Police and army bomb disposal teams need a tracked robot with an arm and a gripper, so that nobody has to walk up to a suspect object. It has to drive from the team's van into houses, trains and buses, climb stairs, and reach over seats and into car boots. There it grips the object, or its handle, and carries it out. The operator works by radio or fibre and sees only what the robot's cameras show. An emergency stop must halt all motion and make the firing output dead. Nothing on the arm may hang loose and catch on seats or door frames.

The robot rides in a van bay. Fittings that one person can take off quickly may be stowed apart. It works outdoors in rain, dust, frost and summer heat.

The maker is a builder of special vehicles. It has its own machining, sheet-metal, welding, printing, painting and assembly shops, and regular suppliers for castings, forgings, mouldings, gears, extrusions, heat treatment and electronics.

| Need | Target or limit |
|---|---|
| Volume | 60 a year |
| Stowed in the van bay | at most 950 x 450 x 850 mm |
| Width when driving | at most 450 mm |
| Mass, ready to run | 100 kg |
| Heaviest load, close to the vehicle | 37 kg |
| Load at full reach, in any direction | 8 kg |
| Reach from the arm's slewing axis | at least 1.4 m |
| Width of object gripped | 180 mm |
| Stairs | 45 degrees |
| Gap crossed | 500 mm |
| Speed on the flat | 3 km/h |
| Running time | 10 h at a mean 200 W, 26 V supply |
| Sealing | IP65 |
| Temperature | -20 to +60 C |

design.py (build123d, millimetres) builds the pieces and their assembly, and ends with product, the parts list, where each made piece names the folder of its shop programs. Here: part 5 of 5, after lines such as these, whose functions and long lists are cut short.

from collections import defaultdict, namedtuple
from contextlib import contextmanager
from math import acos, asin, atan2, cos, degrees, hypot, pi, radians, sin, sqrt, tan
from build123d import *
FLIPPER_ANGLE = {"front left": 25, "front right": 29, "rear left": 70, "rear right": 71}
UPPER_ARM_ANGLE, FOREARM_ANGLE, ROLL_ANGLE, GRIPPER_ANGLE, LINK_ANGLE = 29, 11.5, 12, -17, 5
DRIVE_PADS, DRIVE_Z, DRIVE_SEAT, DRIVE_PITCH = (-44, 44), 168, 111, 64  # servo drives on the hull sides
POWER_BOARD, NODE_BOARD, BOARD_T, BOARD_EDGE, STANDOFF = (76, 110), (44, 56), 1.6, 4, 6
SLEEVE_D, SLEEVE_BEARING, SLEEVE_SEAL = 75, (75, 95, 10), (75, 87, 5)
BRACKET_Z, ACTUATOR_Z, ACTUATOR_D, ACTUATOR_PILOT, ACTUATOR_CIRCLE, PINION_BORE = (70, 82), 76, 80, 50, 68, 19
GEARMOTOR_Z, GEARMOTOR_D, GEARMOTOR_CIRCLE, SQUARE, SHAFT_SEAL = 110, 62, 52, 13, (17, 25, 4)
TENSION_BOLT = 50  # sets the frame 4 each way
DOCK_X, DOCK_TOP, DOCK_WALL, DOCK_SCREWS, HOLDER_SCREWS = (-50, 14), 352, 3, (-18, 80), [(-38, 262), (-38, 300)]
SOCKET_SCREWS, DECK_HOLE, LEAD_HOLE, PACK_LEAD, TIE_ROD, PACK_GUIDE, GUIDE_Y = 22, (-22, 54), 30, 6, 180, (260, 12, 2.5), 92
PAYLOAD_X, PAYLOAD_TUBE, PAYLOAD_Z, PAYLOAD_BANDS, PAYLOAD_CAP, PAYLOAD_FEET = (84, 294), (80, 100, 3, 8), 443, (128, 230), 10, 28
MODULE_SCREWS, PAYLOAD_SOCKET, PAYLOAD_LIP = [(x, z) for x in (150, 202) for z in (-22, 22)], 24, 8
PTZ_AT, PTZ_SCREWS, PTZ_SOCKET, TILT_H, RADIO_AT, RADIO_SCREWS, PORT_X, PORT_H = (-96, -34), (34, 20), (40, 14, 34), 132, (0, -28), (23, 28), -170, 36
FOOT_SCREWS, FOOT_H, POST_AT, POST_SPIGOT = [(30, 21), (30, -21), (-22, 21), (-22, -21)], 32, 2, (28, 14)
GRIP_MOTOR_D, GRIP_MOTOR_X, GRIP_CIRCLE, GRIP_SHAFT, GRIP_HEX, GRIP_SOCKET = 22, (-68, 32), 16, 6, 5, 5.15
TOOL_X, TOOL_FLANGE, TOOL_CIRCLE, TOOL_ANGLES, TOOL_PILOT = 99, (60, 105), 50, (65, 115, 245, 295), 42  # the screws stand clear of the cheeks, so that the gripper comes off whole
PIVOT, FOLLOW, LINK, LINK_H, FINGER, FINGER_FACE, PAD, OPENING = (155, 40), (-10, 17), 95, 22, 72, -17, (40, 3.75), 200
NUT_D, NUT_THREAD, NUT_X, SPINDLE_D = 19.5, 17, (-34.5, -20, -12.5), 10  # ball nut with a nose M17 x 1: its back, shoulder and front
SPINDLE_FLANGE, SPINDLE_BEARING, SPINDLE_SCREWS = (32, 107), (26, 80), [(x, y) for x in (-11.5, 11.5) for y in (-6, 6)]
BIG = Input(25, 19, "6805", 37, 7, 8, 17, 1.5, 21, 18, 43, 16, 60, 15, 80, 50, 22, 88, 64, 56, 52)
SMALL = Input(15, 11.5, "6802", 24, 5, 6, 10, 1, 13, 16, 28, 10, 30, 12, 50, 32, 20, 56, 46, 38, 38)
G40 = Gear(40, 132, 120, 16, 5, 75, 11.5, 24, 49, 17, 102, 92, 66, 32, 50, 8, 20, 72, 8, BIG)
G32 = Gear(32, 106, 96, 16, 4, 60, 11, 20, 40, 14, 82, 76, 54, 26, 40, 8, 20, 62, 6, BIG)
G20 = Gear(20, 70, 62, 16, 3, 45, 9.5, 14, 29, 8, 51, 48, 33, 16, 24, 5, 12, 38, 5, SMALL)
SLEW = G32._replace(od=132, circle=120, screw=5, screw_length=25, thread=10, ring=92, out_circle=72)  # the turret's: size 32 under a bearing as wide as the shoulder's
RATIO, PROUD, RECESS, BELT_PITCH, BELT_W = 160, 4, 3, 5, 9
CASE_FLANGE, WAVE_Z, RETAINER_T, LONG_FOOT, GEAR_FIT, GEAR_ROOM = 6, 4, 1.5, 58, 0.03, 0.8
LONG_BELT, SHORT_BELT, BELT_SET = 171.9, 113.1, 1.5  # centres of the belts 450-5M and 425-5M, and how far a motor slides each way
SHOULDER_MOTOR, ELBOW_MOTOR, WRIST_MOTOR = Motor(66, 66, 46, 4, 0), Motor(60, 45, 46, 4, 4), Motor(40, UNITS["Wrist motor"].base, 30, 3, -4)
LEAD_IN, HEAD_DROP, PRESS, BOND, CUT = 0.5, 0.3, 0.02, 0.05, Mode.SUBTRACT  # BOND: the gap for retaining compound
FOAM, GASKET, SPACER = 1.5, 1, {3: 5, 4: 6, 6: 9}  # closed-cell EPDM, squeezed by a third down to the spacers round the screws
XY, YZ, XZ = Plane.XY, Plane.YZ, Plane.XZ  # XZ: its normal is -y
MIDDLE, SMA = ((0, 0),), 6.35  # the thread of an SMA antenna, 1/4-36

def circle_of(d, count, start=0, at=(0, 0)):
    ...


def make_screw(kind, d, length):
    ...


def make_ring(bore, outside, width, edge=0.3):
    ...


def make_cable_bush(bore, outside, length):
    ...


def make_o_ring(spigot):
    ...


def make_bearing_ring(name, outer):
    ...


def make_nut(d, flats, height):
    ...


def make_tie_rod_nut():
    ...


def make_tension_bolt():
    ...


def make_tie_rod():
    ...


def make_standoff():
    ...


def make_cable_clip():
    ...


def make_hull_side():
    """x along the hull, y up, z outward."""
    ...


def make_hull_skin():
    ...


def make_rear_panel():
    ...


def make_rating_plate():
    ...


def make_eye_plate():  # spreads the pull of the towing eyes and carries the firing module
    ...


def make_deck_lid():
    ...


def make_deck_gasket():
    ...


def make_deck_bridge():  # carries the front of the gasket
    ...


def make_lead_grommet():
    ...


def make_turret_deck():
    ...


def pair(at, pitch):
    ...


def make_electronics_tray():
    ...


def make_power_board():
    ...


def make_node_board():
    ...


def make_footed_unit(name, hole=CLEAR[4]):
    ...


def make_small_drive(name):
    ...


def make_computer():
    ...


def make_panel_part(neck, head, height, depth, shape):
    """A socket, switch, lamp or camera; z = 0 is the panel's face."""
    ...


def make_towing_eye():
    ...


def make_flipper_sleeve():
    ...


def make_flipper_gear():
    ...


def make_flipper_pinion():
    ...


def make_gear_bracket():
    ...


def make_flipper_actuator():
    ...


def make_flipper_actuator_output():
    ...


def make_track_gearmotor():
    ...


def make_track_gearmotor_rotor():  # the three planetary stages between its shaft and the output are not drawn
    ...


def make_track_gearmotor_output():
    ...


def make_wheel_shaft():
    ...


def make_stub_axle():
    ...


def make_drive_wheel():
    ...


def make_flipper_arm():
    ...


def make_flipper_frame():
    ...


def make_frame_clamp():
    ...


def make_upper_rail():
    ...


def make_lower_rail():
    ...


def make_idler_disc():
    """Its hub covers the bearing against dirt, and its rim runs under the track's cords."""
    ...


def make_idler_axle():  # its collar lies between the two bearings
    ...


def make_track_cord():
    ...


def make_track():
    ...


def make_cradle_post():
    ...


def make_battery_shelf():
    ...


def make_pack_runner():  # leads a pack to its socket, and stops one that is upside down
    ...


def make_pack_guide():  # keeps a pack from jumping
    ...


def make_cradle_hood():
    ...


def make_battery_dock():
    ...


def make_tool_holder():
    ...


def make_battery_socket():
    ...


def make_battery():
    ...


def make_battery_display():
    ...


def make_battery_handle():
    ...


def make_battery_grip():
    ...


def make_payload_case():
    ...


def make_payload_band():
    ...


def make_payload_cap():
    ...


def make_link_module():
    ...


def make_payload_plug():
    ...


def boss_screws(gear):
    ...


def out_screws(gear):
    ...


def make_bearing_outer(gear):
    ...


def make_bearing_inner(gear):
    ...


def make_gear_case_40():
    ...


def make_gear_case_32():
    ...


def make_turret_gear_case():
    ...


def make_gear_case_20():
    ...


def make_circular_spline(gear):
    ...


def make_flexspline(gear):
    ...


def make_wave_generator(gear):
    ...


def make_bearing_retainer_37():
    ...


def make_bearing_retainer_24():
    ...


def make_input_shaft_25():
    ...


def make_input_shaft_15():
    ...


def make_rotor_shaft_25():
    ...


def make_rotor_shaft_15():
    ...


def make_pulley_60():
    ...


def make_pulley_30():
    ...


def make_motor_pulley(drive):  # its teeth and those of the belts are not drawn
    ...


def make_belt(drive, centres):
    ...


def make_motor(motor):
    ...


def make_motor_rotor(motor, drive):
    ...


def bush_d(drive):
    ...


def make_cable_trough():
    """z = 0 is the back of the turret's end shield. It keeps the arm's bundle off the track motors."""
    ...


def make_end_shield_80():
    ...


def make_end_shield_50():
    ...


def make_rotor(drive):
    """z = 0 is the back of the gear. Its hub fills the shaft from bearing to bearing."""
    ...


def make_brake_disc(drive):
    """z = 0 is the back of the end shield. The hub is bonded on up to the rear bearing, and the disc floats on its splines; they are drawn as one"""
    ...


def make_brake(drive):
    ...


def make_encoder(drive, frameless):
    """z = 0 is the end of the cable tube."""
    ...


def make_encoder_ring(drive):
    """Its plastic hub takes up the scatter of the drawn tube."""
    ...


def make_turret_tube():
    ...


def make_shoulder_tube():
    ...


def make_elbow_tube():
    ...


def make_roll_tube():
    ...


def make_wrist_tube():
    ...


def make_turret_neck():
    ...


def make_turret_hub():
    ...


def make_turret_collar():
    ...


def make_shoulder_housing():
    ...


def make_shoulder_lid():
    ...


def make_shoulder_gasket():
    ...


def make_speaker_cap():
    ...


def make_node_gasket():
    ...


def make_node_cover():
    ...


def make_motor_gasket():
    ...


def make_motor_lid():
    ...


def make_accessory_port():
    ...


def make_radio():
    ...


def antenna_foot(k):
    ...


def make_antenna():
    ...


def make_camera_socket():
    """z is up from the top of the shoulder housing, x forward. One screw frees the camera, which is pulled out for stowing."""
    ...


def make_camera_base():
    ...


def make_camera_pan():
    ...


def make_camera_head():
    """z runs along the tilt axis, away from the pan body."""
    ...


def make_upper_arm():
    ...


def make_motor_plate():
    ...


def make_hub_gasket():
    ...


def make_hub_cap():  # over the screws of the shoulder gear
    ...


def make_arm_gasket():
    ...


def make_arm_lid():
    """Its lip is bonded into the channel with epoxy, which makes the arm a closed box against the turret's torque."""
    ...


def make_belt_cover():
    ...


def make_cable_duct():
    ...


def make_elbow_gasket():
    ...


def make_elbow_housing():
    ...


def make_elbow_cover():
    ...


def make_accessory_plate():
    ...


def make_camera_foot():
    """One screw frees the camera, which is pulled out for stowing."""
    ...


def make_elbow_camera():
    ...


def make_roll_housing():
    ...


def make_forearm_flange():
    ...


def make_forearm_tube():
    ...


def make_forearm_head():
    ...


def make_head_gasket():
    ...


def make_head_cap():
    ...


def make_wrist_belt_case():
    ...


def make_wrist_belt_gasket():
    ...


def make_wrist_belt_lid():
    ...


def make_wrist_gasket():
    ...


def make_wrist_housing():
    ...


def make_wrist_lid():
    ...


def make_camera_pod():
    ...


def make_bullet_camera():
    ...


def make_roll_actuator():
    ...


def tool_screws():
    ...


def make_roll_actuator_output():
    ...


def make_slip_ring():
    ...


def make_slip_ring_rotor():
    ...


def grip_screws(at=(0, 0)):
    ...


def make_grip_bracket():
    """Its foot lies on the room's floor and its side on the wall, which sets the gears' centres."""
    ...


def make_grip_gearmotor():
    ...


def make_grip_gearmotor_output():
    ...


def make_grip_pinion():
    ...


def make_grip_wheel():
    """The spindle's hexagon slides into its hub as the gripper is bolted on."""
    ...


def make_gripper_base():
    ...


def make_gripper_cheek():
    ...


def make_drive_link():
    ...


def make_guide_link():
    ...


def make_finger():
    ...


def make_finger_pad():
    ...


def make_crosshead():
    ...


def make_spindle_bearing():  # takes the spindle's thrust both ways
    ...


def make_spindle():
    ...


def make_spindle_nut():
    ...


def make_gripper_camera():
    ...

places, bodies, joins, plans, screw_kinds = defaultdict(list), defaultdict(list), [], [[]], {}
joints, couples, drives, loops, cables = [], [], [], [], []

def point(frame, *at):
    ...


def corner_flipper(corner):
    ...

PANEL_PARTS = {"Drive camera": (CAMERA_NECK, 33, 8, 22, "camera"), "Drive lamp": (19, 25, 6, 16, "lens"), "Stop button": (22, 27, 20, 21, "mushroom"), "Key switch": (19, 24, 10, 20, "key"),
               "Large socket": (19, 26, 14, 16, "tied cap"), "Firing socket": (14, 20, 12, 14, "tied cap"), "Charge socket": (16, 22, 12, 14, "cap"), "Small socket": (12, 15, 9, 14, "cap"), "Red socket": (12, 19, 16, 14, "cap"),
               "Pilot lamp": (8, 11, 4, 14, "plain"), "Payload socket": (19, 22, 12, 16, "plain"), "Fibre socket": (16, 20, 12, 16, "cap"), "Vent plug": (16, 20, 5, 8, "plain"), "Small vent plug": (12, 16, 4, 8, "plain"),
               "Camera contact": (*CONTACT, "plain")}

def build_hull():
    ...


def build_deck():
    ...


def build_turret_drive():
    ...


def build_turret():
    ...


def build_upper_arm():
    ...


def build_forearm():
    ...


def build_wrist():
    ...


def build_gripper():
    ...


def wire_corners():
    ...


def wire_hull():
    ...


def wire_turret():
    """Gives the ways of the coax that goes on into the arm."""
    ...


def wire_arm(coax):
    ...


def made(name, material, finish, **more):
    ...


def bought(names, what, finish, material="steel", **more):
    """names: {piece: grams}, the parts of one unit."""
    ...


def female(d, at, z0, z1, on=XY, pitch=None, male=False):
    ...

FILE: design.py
def parts_list():
    alloy, hard, sheet, steel, gear_steel = "aluminium 6061-T6", "aluminium 7075-T6", "aluminium 5052-H32", "alloy steel 42CrMo4", "case-hardening steel 16MnCr5"
    grey, dark, black, bright = "#77797a paint", "#484a4b paint", "#1f2021 paint", "aluminium"
    pieces = {}
    for material, finish, names in (
        (alloy, dark, ("Hull side", "Turret deck", "Cradle post", "Shoulder housing", "Shoulder lid", "Cable duct", "Accessory port", "Camera foot", "Accessory plate")),
        (alloy, grey, ("Battery dock", "Tool holder", "Turret neck", "Turret collar", "Speaker cap", "Upper arm", "Arm lid", "Hub cap", "Belt cover", "Elbow housing", "Elbow cover", "Roll housing", "Forearm flange", "Forearm tube", "Forearm head",
                       "Head cap", "Wrist belt case", "Wrist belt lid", "Wrist housing", "Wrist lid", "Gripper base")),
        (alloy, black, ("Node cover", "Payload case", "Payload band", "Payload cap")),
        (alloy, "#8f9193 paint", ("Idler disc",)),
        (alloy, "#9a9c9c paint", ("Camera socket",)),
        (alloy, bright, ("Gear bracket", "End shield 80", "End shield 50", "Electronics tray", "Motor plate", "Eye plate", "Pack runner", "Grip bracket")),
        (hard, bright, ("Flipper sleeve", "Stub axle", "Turret hub", "Gear case 40", "Gear case 32", "Gear case 20", "Turret gear case", "Pulley 60", "Pulley 30")),
        (hard, "#303132 paint", ("Drive wheel", "Flipper arm", "Flipper frame", "Frame clamp", "Drive link", "Guide link", "Finger")),
        (hard, grey, ("Gripper cheek",)),
        (sheet, dark, ("Hull skin", "Deck lid", "Deck bridge", "Battery shelf", "Motor lid")),
        (sheet, grey, ("Rear panel", "Cradle hood")),
        (steel, "#303132 paint", ("Wheel shaft",)),
        (steel, "blackened steel", ("Input shaft 25", "Input shaft 15", "Rotor shaft 25", "Rotor shaft 15")),
        (gear_steel, "steel", ("Flipper gear", "Flipper pinion", "Grip wheel", "Grip pinion")),
        ("stainless steel 303", "stainless steel", ("Idler axle",)),
        ("stainless steel 420", "stainless steel", ("Crosshead",)),
        ("stainless steel 304", "stainless steel", ("Turret tube", "Shoulder tube", "Elbow tube", "Roll tube", "Wrist tube", "Bearing retainer 37", "Bearing retainer 24")),
        ("acetal (POM)", "#1c1c1c plastic", ("Upper rail", "Lower rail")),
        ("PA12", grey, ("Camera pod",)),
        ("PA12", "#d8d8d0 plastic", ("Cable trough",)),
        ("rubber CR", "black rubber", ("Track", "Finger pad")),
        ("foam", "black rubber", ("Deck gasket", "Motor gasket", "Shoulder gasket", "Node gasket", "Hub gasket", "Arm gasket", "Elbow gasket", "Head gasket", "Wrist belt gasket", "Wrist gasket")),
        ("FR4", "#1d6b3a plastic", ("Power board", "Node board")),
    ):
        for name in names:
            pieces |= made(name, material, finish)
    pieces["Crosshead"]["threads"] = female(NUT_THREAD, MIDDLE, NUT_X[2], NUT_X[1], YZ, 1)
    for name, (kind, d, length) in screw_kinds.items():
        pieces[name] = {"bought": f"{dict(Cap='ISO4762', Button='ISO7380', Countersunk='ISO10642')[kind]} M{d}x{length}", "finish": "zinc flake steel" if kind == "Cap" else "stainless steel"}
    for name, standard in (("Tension bolt", f"ISO4017 M8x{TENSION_BOLT}"), ("Tension nut", "ISO4035 M8"), ("Eye nut", "ISO4032 M8"), ("Tie rod", f"ROD M6x{TIE_ROD}"), ("Tie rod nut", "ISO7040 M6"), ("Dowel 5x16", "ISO2338 5x16"), ("Dowel 4x10", "ISO2338 4x10")):
        pieces[name] = {"bought": standard, "finish": "stainless steel"}
    for d, length in ((5, 22), (6, 22), (6, 36)):
        pieces |= bought({f"Pin {d}x{length}": round(d * d * length / 163, 1)}, f"hardened and ground dowel pin DIN 6325, {d} m6 x {length}, stainless", "stainless steel", "stainless steel 420")
    for d, outside in SPACER.items():
        pieces |= bought({f"Spacer M{d}": round(d * d / 150, 2)}, f"spacer ring {d + 0.2} x {outside} x {GASKET}", "stainless steel", "stainless steel")
    for d in (7, 8, 10):
        pieces |= bought({f"Cable bush {d}": 0.4}, f"slit sleeve grommet for a hole of {d} mm", "black rubber", "rubber EPDM")
    for size in ("37x2", "25x2"):
        pieces[f"O-ring {size}"] = {"bought": f"ORING {size}", "finish": "black rubber", "material": "rubber EPDM"}
    for name in ("6005", "6002", "6805", "6802", "6900"):
        pieces |= {f"Bearing {name} {ring} ring": {"bought": f"BEARING {name}-2RS"} for ring in ("outer", "inner")}
    pieces |= bought({"Bearing 61815 outer ring": 90, "Bearing 61815 inner ring": 60}, "sealed ball bearing 61815-2RS 75 x 95 x 10", "steel")
    pieces |= bought({"Bearing 61811 outer ring": 50, "Bearing 61811 inner ring": 33}, "sealed ball bearing 61811-2RS 55 x 72 x 9", "steel")
    pieces |= bought({"Flipper seal": 12}, "lip seal 75 x 87 x 5", "black rubber", "rubber NBR")
    pieces |= bought({"Shaft seal": 2}, "lip seal 17 x 25 x 4", "black rubber", "rubber NBR")
    pieces |= bought({"Sealing washer": 0.2}, "bonded sealing washer M4, 4.5 x 7 x 1", "stainless steel", "stainless steel")
    pieces |= bought({"Cable clip": 1}, "self-adhesive cable tie mount 16 x 16, with tie", "black plastic", "PA6")
    pieces |= bought({"Pack guide": 9}, "self-adhesive slide strip 12 x 2.5", "black plastic", "PA6")
    pieces |= bought({"Track cord": 90}, "endless aramid cord ply 56 x 1, 27 kN", "black rubber", "fabric")
    pieces |= bought({"Lead grommet": 8}, "slit sealing insert 30 mm for four cables of 6 mm", "black rubber", "rubber EPDM")
    pieces |= bought({"Circlip 25": 2}, "circlip DIN 471 25 x 1.2", "blackened steel", "spring steel")
    pieces |= bought({"Standoff M3": 1}, "hexagon standoff M3 x 6, male and female", "brass", "brass", threads={"Standoff M3": female(3, MIDDLE, STANDOFF, 0.8) + female(3, MIDDLE, 0, -3, male=True)})
    pieces |= bought({"Towing eye": 48}, "eye bolt M8 x 16, like DIN 580", "stainless steel", "stainless steel", threads={"Towing eye": female(8, MIDDLE, 0, -16, male=True)})
    pieces |= bought({"Flipper actuator": 950, "Flipper actuator output": 200}, "servo actuator 24 V 100 W brushless, gearbox 240:1, 54 N m, with brake and absolute multiturn encoder", black, "aluminium",
                     threads={"Flipper actuator": female(5, circle_of(ACTUATOR_CIRCLE, 6, 30), ACTUATOR_Z, ACTUATOR_Z - 10)})
    pieces |= bought({"Track gearmotor": 1120, "Track gearmotor rotor": 280, "Track gearmotor output": 80}, "brushless motor 24 V 300 W, 0.8 N m, 4800 rpm idle, with planetary gearbox 64:1, 45 N m, brake, encoder and swivel elbow for its lead", black, "aluminium",
                     threads={"Track gearmotor": female(5, circle_of(GEARMOTOR_CIRCLE, 6, 30), GEARMOTOR_Z, GEARMOTOR_Z - 11)})
    for size, (spline, cup, wave) in ((40, (720, 290, 690)), (32, (380, 180, 330)), (20, (115, 70, 95))):
        pieces |= bought({f"Circular spline {size}": spline, f"Flexspline {size}": cup, f"Wave generator {size}": wave}, f"strain wave gear set, size {size}, ratio {RATIO}:1", "steel")
    for name, gear, outer, inner in (("Output bearing 40", G40, 700, 800), ("Output bearing 32", G32, 380, 450), ("Output bearing 20", G20, 130, 120), ("Turret bearing", SLEW, 590, 680)):
        pieces |= bought({f"{name} outer ring": outer, f"{name} inner ring": inner}, f"crossed roller bearing {gear.od} x {gear.bearing}", "steel",
                         threads={f"{name} inner ring": female(gear.boss_screw, boss_screws(gear), -gear.bearing, 0) + female(gear.out_screw, out_screws(gear), 0, -gear.bearing)})
    for gear in (G40, G32, G20):
        pieces |= bought({f"Output seal {gear.ring}": gear.size // 5}, f"lip seal {gear.ring} x {gear.ring + 6} x 3", "black rubber", "rubber NBR")
    for name, kit, foot in (("Turret encoder", BIG, BIG.foot_r), ("Encoder 17", BIG, LONG_FOOT), ("Encoder 10", SMALL, SMALL.foot_r)):
        pieces |= bought({name: kit.tube, f"{name} ring": 5}, f"absolute multiturn magnetic ring encoder, bore {kit.tube}, 17 bit, foot at {foot}", "#1d6b3a plastic", "plastic")
    for kit, (stator, rotor, brake), watts, holds in ((BIG, (330, 150, 190), 120, 3), (SMALL, (100, 60, 80), 70, 1)):
        pieces |= bought({f"Stator {kit.stator}": stator, f"Rotor {kit.stator}": rotor}, f"frameless brushless motor {kit.stator} x {kit.motor}, 24 V {watts} W, with Hall sensors", "copper")
        pieces |= bought({f"Brake {kit.brake}": brake, f"Brake {kit.brake} disc": brake // 6}, f"spring-applied brake 24 V, {holds} N m", "blackened steel")
        pieces |= bought({f"Tube seal {kit.tube}": 1}, f"lip seal {kit.tube} x {kit.seal} x 3", "black rubber", "rubber NBR")
        pieces |= bought({f"Motor pulley {kit.pinion}": 11 if kit is BIG else 7}, f"toothed pulley {kit.pinion}-5M-09, bore 8 with a flat", bright, "aluminium")
    for name, motor, grams, rating in (("Shoulder motor", SHOULDER_MOTOR, 800, "200 W, 0.8 N m, with brake 2 N m"), ("Elbow motor", ELBOW_MOTOR, 460, "120 W, 0.42 N m, with brake 1 N m"),
                                       ("Wrist motor", WRIST_MOTOR, 344, "70 W, 0.18 N m, with built-on 10 A servo drive (CAN, safe torque off, loop-through), brake 0.4 N m")):
        pieces |= bought({name: grams * 3 // 4, name + " rotor": grams // 4}, f"brushless motor 24 V {rating} and encoder", black, threads={name: female(motor.screw, circle_of(motor.circle, 4), 0, 9)})
    for length in (425, 450):
        pieces |= bought({f"Belt {length}-5M": length // 25}, f"toothed belt HTD {length}-5M-9, 5 mm pitch", "black rubber", "rubber CR")
    pieces |= bought({"Roll actuator": 400, "Roll actuator output": 140}, "hollow-shaft servo actuator 24 V 40 W, gearbox 300:1, 20 N m, with brake and absolute encoder", "steel",
                     threads={"Roll actuator output": female(5, tool_screws(), TOOL_X, TOOL_X - 6.8)})
    pieces |= bought({"Slip ring": 14, "Slip ring rotor": 6}, "through-bore slip ring 22 x 7, with a powered coax way and flying leads", "black plastic", "plastic")
    pieces |= bought({"Grip gearmotor": 200, "Grip gearmotor output": 10}, "brushless motor 24 V 30 W, 26 mN m, with planetary gearbox 29:1, 0.8 N m, brake and encoder, 22 x 100", "steel",
                     threads={"Grip gearmotor": female(3, grip_screws(), GRIP_MOTOR_X[1], GRIP_MOTOR_X[1] - 5)})
    pieces |= bought({"Spindle bearing": 85, "Spindle": 70, "Spindle nut": 30}, "ball screw 10 x 2 with nut, hexagon tail and flanged pair of angular contact bearings, 5 kN static", "steel",
                     threads={"Spindle bearing": female(3, SPINDLE_SCREWS, SPINDLE_FLANGE[1], TOOL_X), "Spindle nut": female(NUT_THREAD, MIDDLE, *NUT_X[1:], pitch=1, male=True)})
    pieces |= bought({"Camera base": 110, "Camera pan body": 420, "Camera head": 520}, "HD pan-tilt-zoom camera 24 V 15 W on a plug-in spigot with a coax contact, with servo motors, self-locking worm gears and encoders", "#9a9c9c paint", "aluminium",
                     threads={"Camera base": female(5, [(0, sum(PTZ_SOCKET[1:]) / 2)], PTZ_SOCKET[0] / 2, 5, XZ)})
    pieces |= bought({"Elbow camera": 300}, "colour camera on a plug-in post with a coax contact, 24 V 3 W, with lamp", grey, "aluminium", threads={"Elbow camera": female(4, [(0, -POST_SPIGOT[1] / 2)], POST_SPIGOT[0] / 2, 4, XZ)})
    pieces |= bought({"Wrist camera": 35}, "bullet camera 24 V 2 W, with lamp", black, "aluminium")
    pieces |= bought({"Gripper camera": 70}, "gripper camera 24 V 2 W", grey, "aluminium")
    pieces |= bought({"Radio": 320}, "IP mesh radio 24 V 10 W", "#9a9c9c paint", "aluminium", threads={"Radio": [female(SMA, MIDDLE, 13, 8, antenna_foot(k), 0.706, True)[0] for k in range(3)]})
    pieces |= bought({"Antenna": 25}, "rod antenna 2.4 GHz, SMA", "black plastic", "plastic", threads={"Antenna": female(SMA, MIDDLE, 8, 14, pitch=0.706)})
    pieces |= bought({"Speaker": 25}, "waterproof speaker 8 ohm 2 W, with a preamplified microphone for 3.3 V", "black plastic", "plastic")
    # the packs ride in the open on a robot that wades, so packs and sockets are ordered sealed; their classes are assumed
    pieces |= bought({"Battery": 8500, "Battery display": 20, "Battery handle": 72, "Battery grip": 8}, "sealed lithium-ion battery pack IP65, 26 V 40 Ah, with protection, thermistor, guide grooves and push-button side latches", "#5b5d5e paint", "aluminium")
    pieces["Battery display"]["finish"], pieces["Battery handle"]["finish"], pieces["Battery grip"]["finish"] = "black plastic", "chrome", "black plastic"
    pieces |= bought({"Battery socket": 90}, "sealed battery connector IP67, 80 A, with spring contacts and potted leads", "black plastic", "plastic", threads={"Battery socket": female(4, pair((0, 0), 2 * SOCKET_SCREWS), DOCK_X[0] + DOCK_WALL + 2, DOCK_X[0] + DOCK_WALL + 12, YZ)})
    wall = PAYLOAD_TUBE[0] / 2 - PAYLOAD_TUBE[2]
    pieces |= bought({"Link module": 450}, "fibre-optic link module 24 V 8 W", bright, "aluminium", threads={"Link module": female(5, MODULE_SCREWS, wall, wall - 10, XZ)})
    pieces |= bought({"Payload plug": 60}, "circular plug, 19 ways, coupling M22 x 1", black, "aluminium", threads={"Payload plug": female(22, MIDDLE, 0, 10, pitch=1)})
    for name, grams, what in (("Computer", 420, "embedded computer 24 V 25 W with Ethernet, two CAN ports with a fused supply and a hard-wired stop line, six powered coax camera inputs, the mast camera's through a relay that the stop line holds closed, and tilt sensor"), ("Contactor", 190, "contactor 24 V 150 A"),
                              ("Battery combiner", 220, "ideal-diode combiner for two packs, 24 V 2 x 80 A, with a fuse for each, regeneration path, charge input, fused 5 A outlet and CAN"),
                              ("Network switch", 70, "PoE Ethernet switch 24 V 3 W, 7 ports"), ("Firing module", 90, "certified firing module 24 V with CAN, two-step arming and lamp output, which disarms and discharges when its supply drops"),
                              ("Servo drive", 90, "servo drive 24 V 30 A with CAN, safe torque off, brake output, encoder input, two fused bus branches and loop-through"),
                              ("Twin servo drive", 170, "two-axis servo drive 24 V 2 x 40 A with CAN, safe torque off and brake outputs"),
                              ("Small servo drive", 24, "servo drive 24 V 10 A with CAN, safe torque off, brake output, encoder input, a fused bus branch and loop-through"),
                              ("Tool servo drive", 34, "two-axis servo drive 24 V 2 x 5 A with CAN, safe torque off and brake outputs"), ("Fuse holder", 14, "holder with a mini blade fuse 15 A 32 V")):
        pieces |= bought({name: grams}, what, black if name in ("Contactor", "Battery combiner") else bright, "aluminium")
    pieces |= bought({"Brake chopper": 160}, "brake chopper with its resistor, cuts in at 30 V, 300 W for a minute", bright, "aluminium", threads={"Brake chopper": female(4, pair((0, 0), DRIVE_PITCH), 0, 4)})
    pieces |= bought({"Rating plate": 2.5}, "self-adhesive rating plate 38 x 30, blank", black, "aluminium")
    for name, grams, what, finish in (("Drive camera", 45, "panel camera 2 W with ring lamp, power and video on one coax", black), ("Drive lamp", 22, "LED lamp 12 V 3 W", "#d8d8d0 paint"), ("Stop button", 35, "emergency stop button 22 mm, two contacts", "#b3202a plastic"),
                                      ("Key switch", 35, "key switch 19 mm", "chrome"), ("Large socket", 30, "capped circular socket, 19 ways", black),
                                      ("Firing socket", 18, "capped firing socket, 2 ways, bayonet with a key of its own that no other lead fits", "nickel"), ("Charge socket", 24, "capped charging socket, 4 ways, screw coupling M18", black),
                                      ("Fibre socket", 26, "capped expanded-beam fibre-optic bulkhead connector IP68", black), ("Vent plug", 8, "membrane vent plug IP68", black),
                                      ("Small vent plug", 5, "membrane vent plug IP68, 4 l/min at 70 mbar", black), ("Camera contact", 3, "blind-mate coax socket, IP68 mated and open", "nickel"),
                                      ("Small socket", 12, "capped M12 socket", "nickel"), ("Red socket", 14, "capped accessory socket M12", "#9c3a22 plastic"), ("Pilot lamp", 4, "LED pilot lamp 24 V", black),
                                      ("Payload socket", 28, "circular socket, 19 ways, coupling M22 x 1", "nickel")):
        d, _, _, depth, _ = PANEL_PARTS[name]
        pieces |= bought({name: grams}, what, finish, "brass", threads={name: female(d, MIDDLE, 0, -depth, pitch=1, male=True)})
        pieces |= bought({f"Panel nut M{d}": round(d / 6.5, 1)}, f"panel nut M{d} x 1", "nickel", "brass", threads={f"Panel nut M{d}": female(d, MIDDLE, 0, 3, pitch=1)})
    pieces["Payload socket"]["threads"] += female(22, MIDDLE, 12, 0, pitch=1, male=True)
    return pieces


if __name__ == "__main__":
    build_hull()
    wheels = [corner_flipper(corner) for corner in FLIPPER_ANGLE]
    build_turret_drive()
    build_deck()
    build_turret()
    build_upper_arm()
    build_forearm()
    build_wrist()
    stops = build_gripper()
    wire_corners()
    wire_hull()
    wire_arm(wire_turret())

    def copies(name, piece):
        return [at * piece for at in places[name]]

    assembly = Compound(children=[
        *copies("Hull skin", make_hull_skin()),  # Hull skin
        *copies("Eye plate", make_eye_plate()),  # Eye plate
        *copies("Towing eye", make_towing_eye()),  # Towing eye
        *copies("Eye nut", make_nut(8, 13, 6.8)),  # Eye nut
        *copies("Firing module", make_footed_unit("Firing module")),  # Firing module
        *copies("Brake chopper", make_footed_unit("Brake chopper", 4)),  # Brake chopper
        *copies("Rear panel", make_rear_panel()),  # Rear panel
        *copies("Rating plate", make_rating_plate()),  # Rating plate
        *copies("Drive camera", make_panel_part(*PANEL_PARTS["Drive camera"])),  # Drive camera
        *copies("Panel nut M24", make_nut(24, 27, 3)),  # Panel nut M24
        *copies("Stop button", make_panel_part(*PANEL_PARTS["Stop button"])),  # Stop button
        *copies("Panel nut M22", make_nut(22, 25, 3)),  # Panel nut M22
        *copies("Key switch", make_panel_part(*PANEL_PARTS["Key switch"])),  # Key switch
        *copies("Panel nut M19", make_nut(19, 22, 3)),  # Panel nut M19
        *copies("Large socket", make_panel_part(*PANEL_PARTS["Large socket"])),  # Large socket
        *copies("Firing socket", make_panel_part(*PANEL_PARTS["Firing socket"])),  # Firing socket
        *copies("Charge socket", make_panel_part(*PANEL_PARTS["Charge socket"])),  # Charge socket
        *copies("Panel nut M16", make_nut(16, 19, 3)),  # Panel nut M16
        *copies("Panel nut M14", make_nut(14, 17, 3)),  # Panel nut M14
        *copies("Small socket", make_panel_part(*PANEL_PARTS["Small socket"])),  # Small socket
        *copies("Panel nut M12", make_nut(12, 15, 3)),  # Panel nut M12
        *copies("Pilot lamp", make_panel_part(*PANEL_PARTS["Pilot lamp"])),  # Pilot lamp
        *copies("Panel nut M8", make_nut(8, 11, 3)),  # Panel nut M8
        *copies("Drive lamp", make_panel_part(*PANEL_PARTS["Drive lamp"])),  # Drive lamp
        *copies("Electronics tray", make_electronics_tray()),  # Electronics tray
        *copies("Computer", make_computer()),  # Computer
        *copies("Contactor", make_footed_unit("Contactor")),  # Contactor
        *copies("Battery combiner", make_footed_unit("Battery combiner")),  # Battery combiner

        *copies("Network switch", make_footed_unit("Network switch")),  # Network switch
        *copies("Servo drive", make_footed_unit("Servo drive")),  # Servo drive
        *copies("Standoff M3", make_standoff()),  # Standoff M3
        *copies("Power board", make_power_board()),  # Power board
        *copies("Sealing washer", make_ring(4.5, 7, 1, 0)),  # Sealing washer
        *copies("Hull side", make_hull_side()),  # Hull side
        *copies("Flipper seal", make_ring(*SLEEVE_SEAL)),  # Flipper seal
        *copies("Bearing 61815 outer ring", make_bearing_ring("61815", True)),  # Bearing 61815 outer ring
        *copies("Bearing 61815 inner ring", make_bearing_ring("61815", False)),  # Bearing 61815 inner ring
        *copies("Flipper sleeve", make_flipper_sleeve()),  # Flipper sleeve
        *copies("Flipper gear", make_flipper_gear()),  # Flipper gear
        *copies("Gear bracket", make_gear_bracket()),  # Gear bracket
        *copies("Cable clip", make_cable_clip()),  # Cable clip
        *copies("Dowel 5x16", make_ring(0, 5, 16, LEAD_IN)),  # Dowel 5x16
        *copies("Flipper actuator", make_flipper_actuator()),  # Flipper actuator
        *copies("Flipper actuator output", make_flipper_actuator_output()),  # Flipper actuator output
        *copies("Flipper pinion", make_flipper_pinion()),  # Flipper pinion
        *copies("Track gearmotor", make_track_gearmotor()),  # Track gearmotor
        *copies("Track gearmotor rotor", make_track_gearmotor_rotor()),  # Track gearmotor rotor
        *copies("Track gearmotor output", make_track_gearmotor_output()),  # Track gearmotor output
        *copies("Twin servo drive", make_footed_unit("Twin servo drive")),  # Twin servo drive
        *copies("Flipper arm", make_flipper_arm()),  # Flipper arm
        *copies("Tension bolt", make_tension_bolt()),  # Tension bolt
        *copies("Tension nut", make_nut(8, 13, 4)),  # Tension nut
        *copies("Stub axle", make_stub_axle()),  # Stub axle
        *copies("Shaft seal", make_ring(*SHAFT_SEAL)),  # Shaft seal
        *copies("Flipper frame", make_flipper_frame()),  # Flipper frame
        *copies("Lower rail", make_lower_rail()),  # Lower rail
        *copies("Upper rail", make_upper_rail()),  # Upper rail
        *copies("Bearing 6002 outer ring", make_bearing_ring("6002", True)),  # Bearing 6002 outer ring
        *copies("Bearing 6002 inner ring", make_bearing_ring("6002", False)),  # Bearing 6002 inner ring
        *copies("Idler axle", make_idler_axle()),  # Idler axle
        *copies("Idler disc", make_idler_disc()),  # Idler disc
        *copies("Frame clamp", make_frame_clamp()),  # Frame clamp
        *copies("Drive wheel", make_drive_wheel()),  # Drive wheel
        *copies("Bearing 6005 outer ring", make_bearing_ring("6005", True)),  # Bearing 6005 outer ring
        *copies("Bearing 6005 inner ring", make_bearing_ring("6005", False)),  # Bearing 6005 inner ring
        *copies("Circlip 25", make_ring(23.9, 30, 1.2, 0)),  # Circlip 25
        *copies("Wheel shaft", make_wheel_shaft()),  # Wheel shaft
        *copies("Track cord", make_track_cord()),  # Track cord
        *copies("Track", make_track()),  # Track
        *copies("Turret deck", make_turret_deck()),  # Turret deck
        *copies("Deck bridge", make_deck_bridge()),  # Deck bridge
        *copies("Turret neck", make_turret_neck()),  # Turret neck
        *copies("Bearing 6805 outer ring", make_bearing_ring("6805", True)),  # Bearing 6805 outer ring
        *copies("Bearing 6805 inner ring", make_bearing_ring("6805", False)),  # Bearing 6805 inner ring
        *copies("Bearing retainer 37", make_bearing_retainer_37()),  # Bearing retainer 37
        *copies("Tube seal 17", make_ring(BIG.tube, BIG.seal, 3)),  # Tube seal 17
        *copies("Rotor shaft 25", make_rotor_shaft_25()),  # Rotor shaft 25
        *copies("Wave generator 32", make_wave_generator(G32)),  # Wave generator 32
        *copies("Circular spline 32", make_circular_spline(G32)),  # Circular spline 32
        *copies("Turret gear case", make_turret_gear_case()),  # Turret gear case
        *copies("Turret bearing outer ring", make_bearing_outer(SLEW)),  # Turret bearing outer ring
        *copies("Turret bearing inner ring", make_bearing_inner(SLEW)),  # Turret bearing inner ring
        *copies("Gear case 32", make_gear_case_32()),  # Gear case 32
        *copies("Output bearing 32 outer ring", make_bearing_outer(G32)),  # Output bearing 32 outer ring
        *copies("Output bearing 32 inner ring", make_bearing_inner(G32)),  # Output bearing 32 inner ring
        *copies("Output seal 76", make_ring(G32.ring, G32.ring + 6, 3)),  # Output seal 76
        *copies("Flexspline 32", make_flexspline(G32)),  # Flexspline 32
        *copies("Turret tube", make_turret_tube()),  # Turret tube
        *copies("Rotor 80", make_rotor(BIG)),  # Rotor 80
        *copies("Stator 80", make_ring(BIG.rotor + 1, BIG.stator - 0.04, BIG.motor)),  # Stator 80
        *copies("End shield 80", make_end_shield_80()),  # End shield 80
        *copies("Cable bush 10", make_cable_bush(5.4, bush_d(BIG), BIG.wall + 2)),  # Cable bush 10
        *copies("Cable trough", make_cable_trough()),  # Cable trough
        *copies("Brake 64", make_brake(BIG)),  # Brake 64
        *copies("Brake 64 disc", make_brake_disc(BIG)),  # Brake 64 disc
        *copies("Turret encoder", make_encoder(BIG, True)),  # Turret encoder
        *copies("Turret encoder ring", make_encoder_ring(BIG)),  # Turret encoder ring
        *copies("Encoder 17", make_encoder(BIG, False)),  # Encoder 17
        *copies("Encoder 17 ring", make_encoder_ring(BIG)),  # Encoder 17 ring
        *copies("Turret hub", make_turret_hub()),  # Turret hub
        *copies("Deck gasket", make_deck_gasket()),  # Deck gasket
        *copies("Spacer M6", make_ring(6.2, SPACER[6], GASKET, 0)),  # Spacer M6
        *copies("Deck lid", make_deck_lid()),  # Deck lid
        *copies("Pack runner", make_pack_runner()),  # Pack runner
        *copies("Battery dock", make_battery_dock()),  # Battery dock
        *copies("Battery socket", make_battery_socket()),  # Battery socket
        *copies("Lead grommet", make_lead_grommet()),  # Lead grommet
        *copies("Tool holder", make_tool_holder()),  # Tool holder
        *copies("Cradle post", make_cradle_post()),  # Cradle post
        *copies("Battery shelf", make_battery_shelf()),  # Battery shelf
        *copies("Pack guide", make_pack_guide()),  # Pack guide
        *copies("Cradle hood", make_cradle_hood()),  # Cradle hood
        *copies("Payload case", make_payload_case()),  # Payload case
        *copies("Link module", make_link_module()),  # Link module
        *copies("Payload band", make_payload_band()),  # Payload band
        *copies("Payload cap", make_payload_cap()),  # Payload cap
        *copies("Payload socket", make_panel_part(*PANEL_PARTS["Payload socket"])),  # Payload socket
        *copies("Fibre socket", make_panel_part(*PANEL_PARTS["Fibre socket"])),  # Fibre socket
        *copies("Vent plug", make_panel_part(*PANEL_PARTS["Vent plug"])),  # Vent plug
        *copies("Small vent plug", make_panel_part(*PANEL_PARTS["Small vent plug"])),  # Small vent plug
        *copies("Tie rod", make_tie_rod()),  # Tie rod
        *copies("Tie rod nut", make_tie_rod_nut()),  # Tie rod nut
        *copies("Payload plug", make_payload_plug()),  # Payload plug
        *copies("Battery", make_battery()),  # Battery
        *copies("Battery display", make_battery_display()),  # Battery display
        *copies("Battery handle", make_battery_handle()),  # Battery handle
        *copies("Battery grip", make_battery_grip()),  # Battery grip
        *copies("Shoulder housing", make_shoulder_housing()),  # Shoulder housing
        *copies("Turret collar", make_turret_collar()),  # Turret collar
        *copies("Input shaft 25", make_input_shaft_25()),  # Input shaft 25
        *copies("Wave generator 40", make_wave_generator(G40)),  # Wave generator 40
        *copies("Circular spline 40", make_circular_spline(G40)),  # Circular spline 40
        *copies("Gear case 40", make_gear_case_40()),  # Gear case 40
        *copies("Output bearing 40 outer ring", make_bearing_outer(G40)),  # Output bearing 40 outer ring
        *copies("Output bearing 40 inner ring", make_bearing_inner(G40)),  # Output bearing 40 inner ring
        *copies("Output seal 92", make_ring(G40.ring, G40.ring + 6, 3)),  # Output seal 92
        *copies("Flexspline 40", make_flexspline(G40)),  # Flexspline 40
        *copies("Shoulder tube", make_shoulder_tube()),  # Shoulder tube
        *copies("Pulley 60", make_pulley_60()),  # Pulley 60
        *copies("Shoulder motor", make_motor(SHOULDER_MOTOR)),  # Shoulder motor
        *copies("Shoulder motor rotor", make_motor_rotor(SHOULDER_MOTOR, BIG)),  # Shoulder motor rotor
        *copies("Motor pulley 15", make_motor_pulley(BIG)),  # Motor pulley 15
        *copies("Belt 425-5M", make_belt(BIG, SHORT_BELT)),  # Belt 425-5M
        *copies("Motor gasket", make_motor_gasket()),  # Motor gasket
        *copies("Spacer M3", make_ring(3.2, SPACER[3], GASKET, 0)),  # Spacer M3
        *copies("Motor lid", make_motor_lid()),  # Motor lid
        *copies("Shoulder gasket", make_shoulder_gasket()),  # Shoulder gasket
        *copies("Spacer M4", make_ring(4.2, SPACER[4], GASKET, 0)),  # Spacer M4
        *copies("Shoulder lid", make_shoulder_lid()),  # Shoulder lid
        *copies("Speaker cap", make_speaker_cap()),  # Speaker cap
        *copies("Speaker", make_ring(0, 34, 12)),  # Speaker
        *copies("Node board", make_node_board()),  # Node board
        *copies("Node gasket", make_node_gasket()),  # Node gasket
        *copies("Node cover", make_node_cover()),  # Node cover
        *copies("Accessory port", make_accessory_port()),  # Accessory port
        *copies("Radio", make_radio()),  # Radio
        *copies("Antenna", make_antenna()),  # Antenna
        *copies("Camera socket", make_camera_socket()),  # Camera socket
        *copies("Camera contact", make_panel_part(*PANEL_PARTS["Camera contact"])),  # Camera contact
        *copies("O-ring 37x2", make_o_ring(PTZ_SOCKET[0])),  # O-ring 37x2
        *copies("Camera base", make_camera_base()),  # Camera base
        *copies("Camera pan body", make_camera_pan()),  # Camera pan body
        *copies("Camera head", make_camera_head()),  # Camera head
        *copies("Upper arm", make_upper_arm()),  # Upper arm
        *copies("Elbow tube", make_elbow_tube()),  # Elbow tube
        *copies("Motor plate", make_motor_plate()),  # Motor plate
        *copies("Elbow motor", make_motor(ELBOW_MOTOR)),  # Elbow motor
        *copies("Elbow motor rotor", make_motor_rotor(ELBOW_MOTOR, BIG)),  # Elbow motor rotor
        *copies("Fuse holder", make_small_drive("Fuse holder")),  # Fuse holder
        *copies("Hub gasket", make_hub_gasket()),  # Hub gasket
        *copies("Hub cap", make_hub_cap()),  # Hub cap
        *copies("Arm gasket", make_arm_gasket()),  # Arm gasket
        *copies("Arm lid", make_arm_lid()),  # Arm lid
        *copies("Belt cover", make_belt_cover()),  # Belt cover
        *copies("Cable duct", make_cable_duct()),  # Cable duct
        *copies("Elbow housing", make_elbow_housing()),  # Elbow housing
        *copies("Roll housing", make_roll_housing()),  # Roll housing
        *copies("Bearing 6802 outer ring", make_bearing_ring("6802", True)),  # Bearing 6802 outer ring
        *copies("Bearing 6802 inner ring", make_bearing_ring("6802", False)),  # Bearing 6802 inner ring
        *copies("Bearing retainer 24", make_bearing_retainer_24()),  # Bearing retainer 24
        *copies("Tube seal 10", make_ring(SMALL.tube, SMALL.seal, 3)),  # Tube seal 10
        *copies("Rotor shaft 15", make_rotor_shaft_15()),  # Rotor shaft 15
        *copies("Wave generator 20", make_wave_generator(G20)),  # Wave generator 20
        *copies("Circular spline 20", make_circular_spline(G20)),  # Circular spline 20
        *copies("Gear case 20", make_gear_case_20()),  # Gear case 20
        *copies("Output bearing 20 outer ring", make_bearing_outer(G20)),  # Output bearing 20 outer ring
        *copies("Output bearing 20 inner ring", make_bearing_inner(G20)),  # Output bearing 20 inner ring
        *copies("Output seal 48", make_ring(G20.ring, G20.ring + 6, 3)),  # Output seal 48
        *copies("Flexspline 20", make_flexspline(G20)),  # Flexspline 20
        *copies("Roll tube", make_roll_tube()),  # Roll tube
        *copies("Rotor 50", make_rotor(SMALL)),  # Rotor 50
        *copies("Stator 50", make_ring(SMALL.rotor + 1, SMALL.stator - 0.04, SMALL.motor)),  # Stator 50
        *copies("End shield 50", make_end_shield_50()),  # End shield 50
        *copies("Cable bush 7", make_cable_bush(3.4, bush_d(SMALL), SMALL.wall + 2)),  # Cable bush 7
        *copies("Brake 46", make_brake(SMALL)),  # Brake 46
        *copies("Brake 46 disc", make_brake_disc(SMALL)),  # Brake 46 disc
        *copies("Encoder 10", make_encoder(SMALL, False)),  # Encoder 10
        *copies("Encoder 10 ring", make_encoder_ring(SMALL)),  # Encoder 10 ring
        *copies("Bearing 61811 outer ring", make_bearing_ring("61811", True)),  # Bearing 61811 outer ring
        *copies("Bearing 61811 inner ring", make_bearing_ring("61811", False)),  # Bearing 61811 inner ring
        *copies("Elbow gasket", make_elbow_gasket()),  # Elbow gasket
        *copies("Elbow cover", make_elbow_cover()),  # Elbow cover
        *copies("Small servo drive", make_small_drive("Small servo drive")),  # Small servo drive
        *copies("Red socket", make_panel_part(*PANEL_PARTS["Red socket"])),  # Red socket
        *copies("Accessory plate", make_accessory_plate()),  # Accessory plate
        *copies("Camera foot", make_camera_foot()),  # Camera foot
        *copies("Elbow camera", make_elbow_camera()),  # Elbow camera
        *copies("O-ring 25x2", make_o_ring(POST_SPIGOT[0])),  # O-ring 25x2
        *copies("Forearm flange", make_forearm_flange()),  # Forearm flange
        *copies("Forearm tube", make_forearm_tube()),  # Forearm tube
        *copies("Forearm head", make_forearm_head()),  # Forearm head
        *copies("Wrist belt case", make_wrist_belt_case()),  # Wrist belt case
        *copies("Input shaft 15", make_input_shaft_15()),  # Input shaft 15
        *copies("Wrist tube", make_wrist_tube()),  # Wrist tube
        *copies("Pulley 30", make_pulley_30()),  # Pulley 30
        *copies("Motor pulley 12", make_motor_pulley(SMALL)),  # Motor pulley 12
        *copies("Wrist motor", make_motor(WRIST_MOTOR)),  # Wrist motor
        *copies("Wrist motor rotor", make_motor_rotor(WRIST_MOTOR, SMALL)),  # Wrist motor rotor
        *copies("Cable bush 8", make_cable_bush(6.6, 8, 22)),  # Cable bush 8
        *copies("Belt 450-5M", make_belt(SMALL, LONG_BELT)),  # Belt 450-5M
        *copies("Wrist belt gasket", make_wrist_belt_gasket()),  # Wrist belt gasket
        *copies("Wrist belt lid", make_wrist_belt_lid()),  # Wrist belt lid
        *copies("Head gasket", make_head_gasket()),  # Head gasket
        *copies("Head cap", make_head_cap()),  # Head cap
        *copies("Wrist housing", make_wrist_housing()),  # Wrist housing
        *copies("Tool servo drive", make_small_drive("Tool servo drive")),  # Tool servo drive
        *copies("Grip bracket", make_grip_bracket()),  # Grip bracket
        *copies("Grip gearmotor", make_grip_gearmotor()),  # Grip gearmotor
        *copies("Grip gearmotor output", make_grip_gearmotor_output()),  # Grip gearmotor output
        *copies("Grip pinion", make_grip_pinion()),  # Grip pinion
        *copies("Roll actuator", make_roll_actuator()),  # Roll actuator
        *copies("Roll actuator output", make_roll_actuator_output()),  # Roll actuator output
        *copies("Slip ring", make_slip_ring()),  # Slip ring
        *copies("Slip ring rotor", make_slip_ring_rotor()),  # Slip ring rotor
        *copies("Bearing 6900 outer ring", make_bearing_ring("6900", True)),  # Bearing 6900 outer ring
        *copies("Bearing 6900 inner ring", make_bearing_ring("6900", False)),  # Bearing 6900 inner ring
        *copies("Grip wheel", make_grip_wheel()),  # Grip wheel
        *copies("Wrist gasket", make_wrist_gasket()),  # Wrist gasket
        *copies("Wrist lid", make_wrist_lid()),  # Wrist lid
        *copies("Camera pod", make_camera_pod()),  # Camera pod
        *copies("Wrist camera", make_bullet_camera()),  # Wrist camera
        *copies("Gripper base", make_gripper_base()),  # Gripper base
        *copies("Dowel 4x10", make_ring(0, 4, 10, LEAD_IN)),  # Dowel 4x10
        *copies("Spindle bearing", make_spindle_bearing()),  # Spindle bearing
        *copies("Spindle", make_spindle()),  # Spindle
        *copies("Spindle nut", make_spindle_nut()),  # Spindle nut
        *copies("Crosshead", make_crosshead()),  # Crosshead
        *copies("Finger", make_finger()),  # Finger
        *copies("Finger pad", make_finger_pad()),  # Finger pad
        *copies("Drive link", make_drive_link()),  # Drive link
        *copies("Pin 6x22", make_ring(0, 6, 22, LEAD_IN)),  # Pin 6x22
        *copies("Pin 5x22", make_ring(0, 5, 22, LEAD_IN)),  # Pin 5x22
        *copies("Guide link", make_guide_link()),  # Guide link
        *copies("Gripper cheek", make_gripper_cheek()),  # Gripper cheek
        *copies("Pin 6x36", make_ring(0, 6, 36, LEAD_IN)),  # Pin 6x36
        *copies("Gripper camera", make_gripper_camera()),  # Gripper camera
        *copies("Button screw M3x6 with thread lock", make_screw("Button", 3, 6)),  # Button screw M3x6 with thread lock
        *copies("Button screw M3x8 with thread lock", make_screw("Button", 3, 8)),  # Button screw M3x8 with thread lock
        *copies("Button screw M3x10 with thread lock", make_screw("Button", 3, 10)),  # Button screw M3x10 with thread lock
        *copies("Button screw M3x16 with thread lock", make_screw("Button", 3, 16)),  # Button screw M3x16 with thread lock
        *copies("Button screw M3x20 with thread lock", make_screw("Button", 3, 20)),  # Button screw M3x20 with thread lock
        *copies("Button screw M3x25 with thread lock", make_screw("Button", 3, 25)),  # Button screw M3x25 with thread lock
        *copies("Button screw M4x8 with thread lock", make_screw("Button", 4, 8)),  # Button screw M4x8 with thread lock
        *copies("Button screw M4x10 with thread lock", make_screw("Button", 4, 10)),  # Button screw M4x10 with thread lock
        *copies("Button screw M4x12 with thread lock", make_screw("Button", 4, 12)),  # Button screw M4x12 with thread lock
        *copies("Button screw M4x16 with thread lock", make_screw("Button", 4, 16)),  # Button screw M4x16 with thread lock
        *copies("Button screw M5x10 with thread lock", make_screw("Button", 5, 10)),  # Button screw M5x10 with thread lock
        *copies("Button screw M5x12 with thread lock", make_screw("Button", 5, 12)),  # Button screw M5x12 with thread lock
        *copies("Button screw M5x16 with thread lock", make_screw("Button", 5, 16)),  # Button screw M5x16 with thread lock
        *copies("Button screw M5x20 with thread lock", make_screw("Button", 5, 20)),  # Button screw M5x20 with thread lock
        *copies("Button screw M6x16 with thread lock", make_screw("Button", 6, 16)),  # Button screw M6x16 with thread lock
        *copies("Button screw M8x20 with thread lock", make_screw("Button", 8, 20)),  # Button screw M8x20 with thread lock
        *copies("Cap screw M3x8 with thread lock", make_screw("Cap", 3, 8)),  # Cap screw M3x8 with thread lock
        *copies("Cap screw M3x10 with thread lock", make_screw("Cap", 3, 10)),  # Cap screw M3x10 with thread lock
        *copies("Cap screw M3x12 with thread lock", make_screw("Cap", 3, 12)),  # Cap screw M3x12 with thread lock
        *copies("Cap screw M3x14 with thread lock", make_screw("Cap", 3, 14)),  # Cap screw M3x14 with thread lock
        *copies("Cap screw M3x16 with thread lock", make_screw("Cap", 3, 16)),  # Cap screw M3x16 with thread lock
        *copies("Cap screw M3x45 with thread lock", make_screw("Cap", 3, 45)),  # Cap screw M3x45 with thread lock
        *copies("Cap screw M4x8 with thread lock", make_screw("Cap", 4, 8)),  # Cap screw M4x8 with thread lock
        *copies("Cap screw M4x10 with thread lock", make_screw("Cap", 4, 10)),  # Cap screw M4x10 with thread lock
        *copies("Cap screw M4x12 with thread lock", make_screw("Cap", 4, 12)),  # Cap screw M4x12 with thread lock
        *copies("Cap screw M4x16 with thread lock", make_screw("Cap", 4, 16)),  # Cap screw M4x16 with thread lock
        *copies("Cap screw M4x20 with thread lock", make_screw("Cap", 4, 20)),  # Cap screw M4x20 with thread lock
        *copies("Cap screw M4x25 with thread lock", make_screw("Cap", 4, 25)),  # Cap screw M4x25 with thread lock
        *copies("Cap screw M4x60 with thread lock", make_screw("Cap", 4, 60)),  # Cap screw M4x60 with thread lock
        *copies("Cap screw M5x10 with thread lock", make_screw("Cap", 5, 10)),  # Cap screw M5x10 with thread lock
        *copies("Cap screw M5x12 with thread lock", make_screw("Cap", 5, 12)),  # Cap screw M5x12 with thread lock
        *copies("Cap screw M5x16 with thread lock", make_screw("Cap", 5, 16)),  # Cap screw M5x16 with thread lock
        *copies("Cap screw M5x20 with thread lock", make_screw("Cap", 5, 20)),  # Cap screw M5x20 with thread lock
        *copies("Cap screw M5x25 with thread lock", make_screw("Cap", 5, 25)),  # Cap screw M5x25 with thread lock
        *copies("Cap screw M5x75 with thread lock", make_screw("Cap", 5, 75)),  # Cap screw M5x75 with thread lock
        *copies("Cap screw M6x12 with thread lock", make_screw("Cap", 6, 12)),  # Cap screw M6x12 with thread lock
        *copies("Cap screw M6x16 with thread lock", make_screw("Cap", 6, 16)),  # Cap screw M6x16 with thread lock
        *copies("Cap screw M6x20 with thread lock", make_screw("Cap", 6, 20)),  # Cap screw M6x20 with thread lock
        *copies("Cap screw M6x30 with thread lock", make_screw("Cap", 6, 30)),  # Cap screw M6x30 with thread lock
        *copies("Cap screw M6x35 with thread lock", make_screw("Cap", 6, 35)),  # Cap screw M6x35 with thread lock
        *copies("Cap screw M8x20 with thread lock", make_screw("Cap", 8, 20)),  # Cap screw M8x20 with thread lock
        *copies("Cap screw M8x25 with thread lock", make_screw("Cap", 8, 25)),  # Cap screw M8x25 with thread lock
        *copies("Cap screw M8x35 with thread lock", make_screw("Cap", 8, 35)),  # Cap screw M8x35 with thread lock
        *copies("Countersunk screw M4x10 with thread lock", make_screw("Countersunk", 4, 10)),  # Countersunk screw M4x10 with thread lock
        *copies("Countersunk screw M6x16 with thread lock", make_screw("Countersunk", 6, 16)),  # Countersunk screw M6x16 with thread lock
    ])

    product = {
        "name": "Tracked EOD robot with four flippers and a six-axis arm",
        "yearly": 60,
        "pieces": parts_list(),
        "bodies": dict(bodies),
        # Lip seals and cable bushes are drawn as fitted, without the oversize that makes them press
        # Outer seams without a gasket (hull skin, turret deck, dock, towing eyes, flipper hubs, joint housings, small caps, camera feet, cable outlets)
        #   are bedded in flange sealant, which is neither drawn nor listed as a join
        "joins": joins,
        "joints": joints,
        "stops": stops,
        "loops": loops,
        "couples": couples,
        "drives": drives,
        # Load chart, with the flippers on the ground. Ahead and behind: 37 kg close to the hull with the gripper hanging plumb, 16 kg with it level (the wrist's 50 N m), 10 kg at full stretch.
        #   To the side, by distance from the hull's middle, three quarters of what tips it: 37 kg to 450, 16 kg to 700, 10 kg to 900, 4.5 kg at full stretch; 10 kg at full stretch slews 45 degrees.
        #   The computer weighs the load by the joints' currents, reads its tilt sensor, and stops slew and reach at these limits.
        #   With more than 10 kg in the gripper it lays the flippers on the ground before it drives: on its wheels alone, 37 kg tip it forward at 5 degrees, 10 kg at 22.
        "tools": [{"on": "Finger pad-1", "at": point(places["Finger pad"][0], PAD[0] / 2, 0, PAD[1]), "payload_kg": 37}],
        "rolls": {"along": [-1, 0, 0], "wheels": wheels},
        # Rails. 26 V: two packs of 40 Ah, by 10 mm2 leads to the combiner (ideal diodes and an 80 A fuse for each, so that unequal packs don't feed each other; the charge socket ends there too).
        #   Drives' bus: 16 mm2 through the contactor to the power board's studs; the computer holds the sum to 80 A, and it is 8 A on average. Six fused XT60 outlets:
        #     each corner 18 A rated, fuse 30 A, 4 mm2; turret 5.4 A, fuse 15 A, 2.5 mm2; arm 24 A, fuse 30 A, 4 mm2.
        #     The brake chopper hangs on the turret drive's loop-through (1.5 mm2, 10 A), and takes what the motors give back once the contactor is open: 190 W on stairs, until the brakes hold.
        #   Logic, 26 V 3.4 A: from the combiner's 5 A outlet through the key to the computer and the switch. It stays on through a stop, and so do radio, encoders and all cameras but the pan-tilt one.
        #   12 V 0.5 A: the power board's converter, for the drive lamps. 3.3 V: the node board's converter.
        # Stop. Both of the button's contacts lie behind the key. One feeds the contactor's coil. The other feeds the firing module, which disarms without it, and the stop line:
        #   the computer reads that, and passes it by wire along both buses to each drive's safe-torque-off input, so that the spring brakes close whatever the drives' bus holds.
        #   The stop line also holds closed the relay that feeds the pan-tilt camera; without it the camera is dead, and its worm gears hold the head.
        # Data. None crosses the power board. Ethernet with PoE: computer to switch, and on to the radio and the rear sockets, one of which takes the fibre link; its fibre plugs into the payload box's rear cap.
        #   Hull bus (CAN, logic supply and stop line): computer, turret drive, the four twin drives, combiner, firing module; that one has the firing socket and its lamp.
        #   Arm bus (the same cores): computer, shoulder drive, and on along the trunk. The last unit ends each bus.
        #   Each of the six cameras has a powered coax of its own to the computer: the pan-tilt and the elbow camera by a blind-mate contact, the gripper's through the slip ring.
        # Tracks and flippers: a twin drive (2 x 40 A) at each corner; 7 mm to the track motor (300 W, 25 A peak) and 5.5 mm to the flipper motor (100 W, 10 A), each with brake and encoder cores.
        # Turret: the 30 A drive on the tray; 5 mm to the stator (120 W, 13 A), 2 mm to the brake and 2 mm to the encoder.
        # Arm trunk: a plus core, a minus core and the arm bus, from loop-through to loop-through; the cores are fine-stranded, in FEP.
        #   4 mm2 behind the 30 A fuse: turret tube, shoulder drive, shoulder tube, elbow drive, fuse holder. Rated 24 A; the computer holds the sum of the peaks (51 A) to 30 A.
        #   1.5 mm2 behind the holder's 15 A fuse: elbow tube, roll drive, roll tube, wrist motor, wrist tube, tool drive. Rated 9 A; the peaks' sum of 19 A is held to 15 A.
        #   Shoulder (200 W, 20 A peak) and elbow (120 W, 12 A): motor and brake in one lead from their drive. The wrist motor (70 W, 7 A) has its drive built on. Each joint's encoder has a 2 mm lead.
        #   The node board is a branch of the arm bus, with the shoulder's encoder, the speaker and its microphone (3.3 V, ground and signal, in a lead of its own); no motor current passes it. The two accessory sockets are branches too.
        #   Forearm roll (70 W, 7 A): leads to stator, brake and encoder. Gripper roll (40 W, 3 A) and grip (30 W, 2 A): a lead each from the tool drive. There is no fan: the drives sit on the aluminium walls.
        # Leads end in keyed plugs, whose sockets are drawn; the plugs are drawn as the ends of their cables
        # The harness is made and tested on the bench. Its leads go through the tubes one by one, the largest plug first, and the slit bushes go round them afterwards.
        "cables": cables,
        "order": plans[0],
        # Stowed, with the two cameras and the antennas unplugged: flippers up, turret -1, shoulder -10, elbow 14, forearm roll 40, wrist -78, gripper roll -68, which gives 830 x 400 x 765
        "show": [
            {"move": {"roll": 350, "front left flipper": -16, "front right flipper": -20, "rear left flipper": -50, "rear right flipper": -51, "shoulder": 45, "elbow": -45, "camera pan": 30}, "seconds": 1.5},
            {"move": {"shoulder": 105, "elbow": -55, "forearm roll": ROLL_ANGLE, "wrist": -20, "grip": stops[1]["at"], "camera pan": 0, "camera tilt": 20}, "seconds": 1.5},
            {"move": {"grip": stops[0]["at"] + 1}, "seconds": 0.8},
            {"move": {"turret": 50, "shoulder": 70, "elbow": -75, "forearm roll": 70, "wrist": 30, "gripper roll": 120, "camera tilt": -15}, "seconds": 1.5},
            {"move": {"turret": -25, "gripper roll": 0, "forearm roll": 0, "roll": 200}, "seconds": 1.2}],
        "spec": {"grams": 100000, "volts": 26, "watts": 200, "run_hours": 10, "ip": 65, "celsius": [-20, 60], "use": "vehicle, outdoor"},
    }
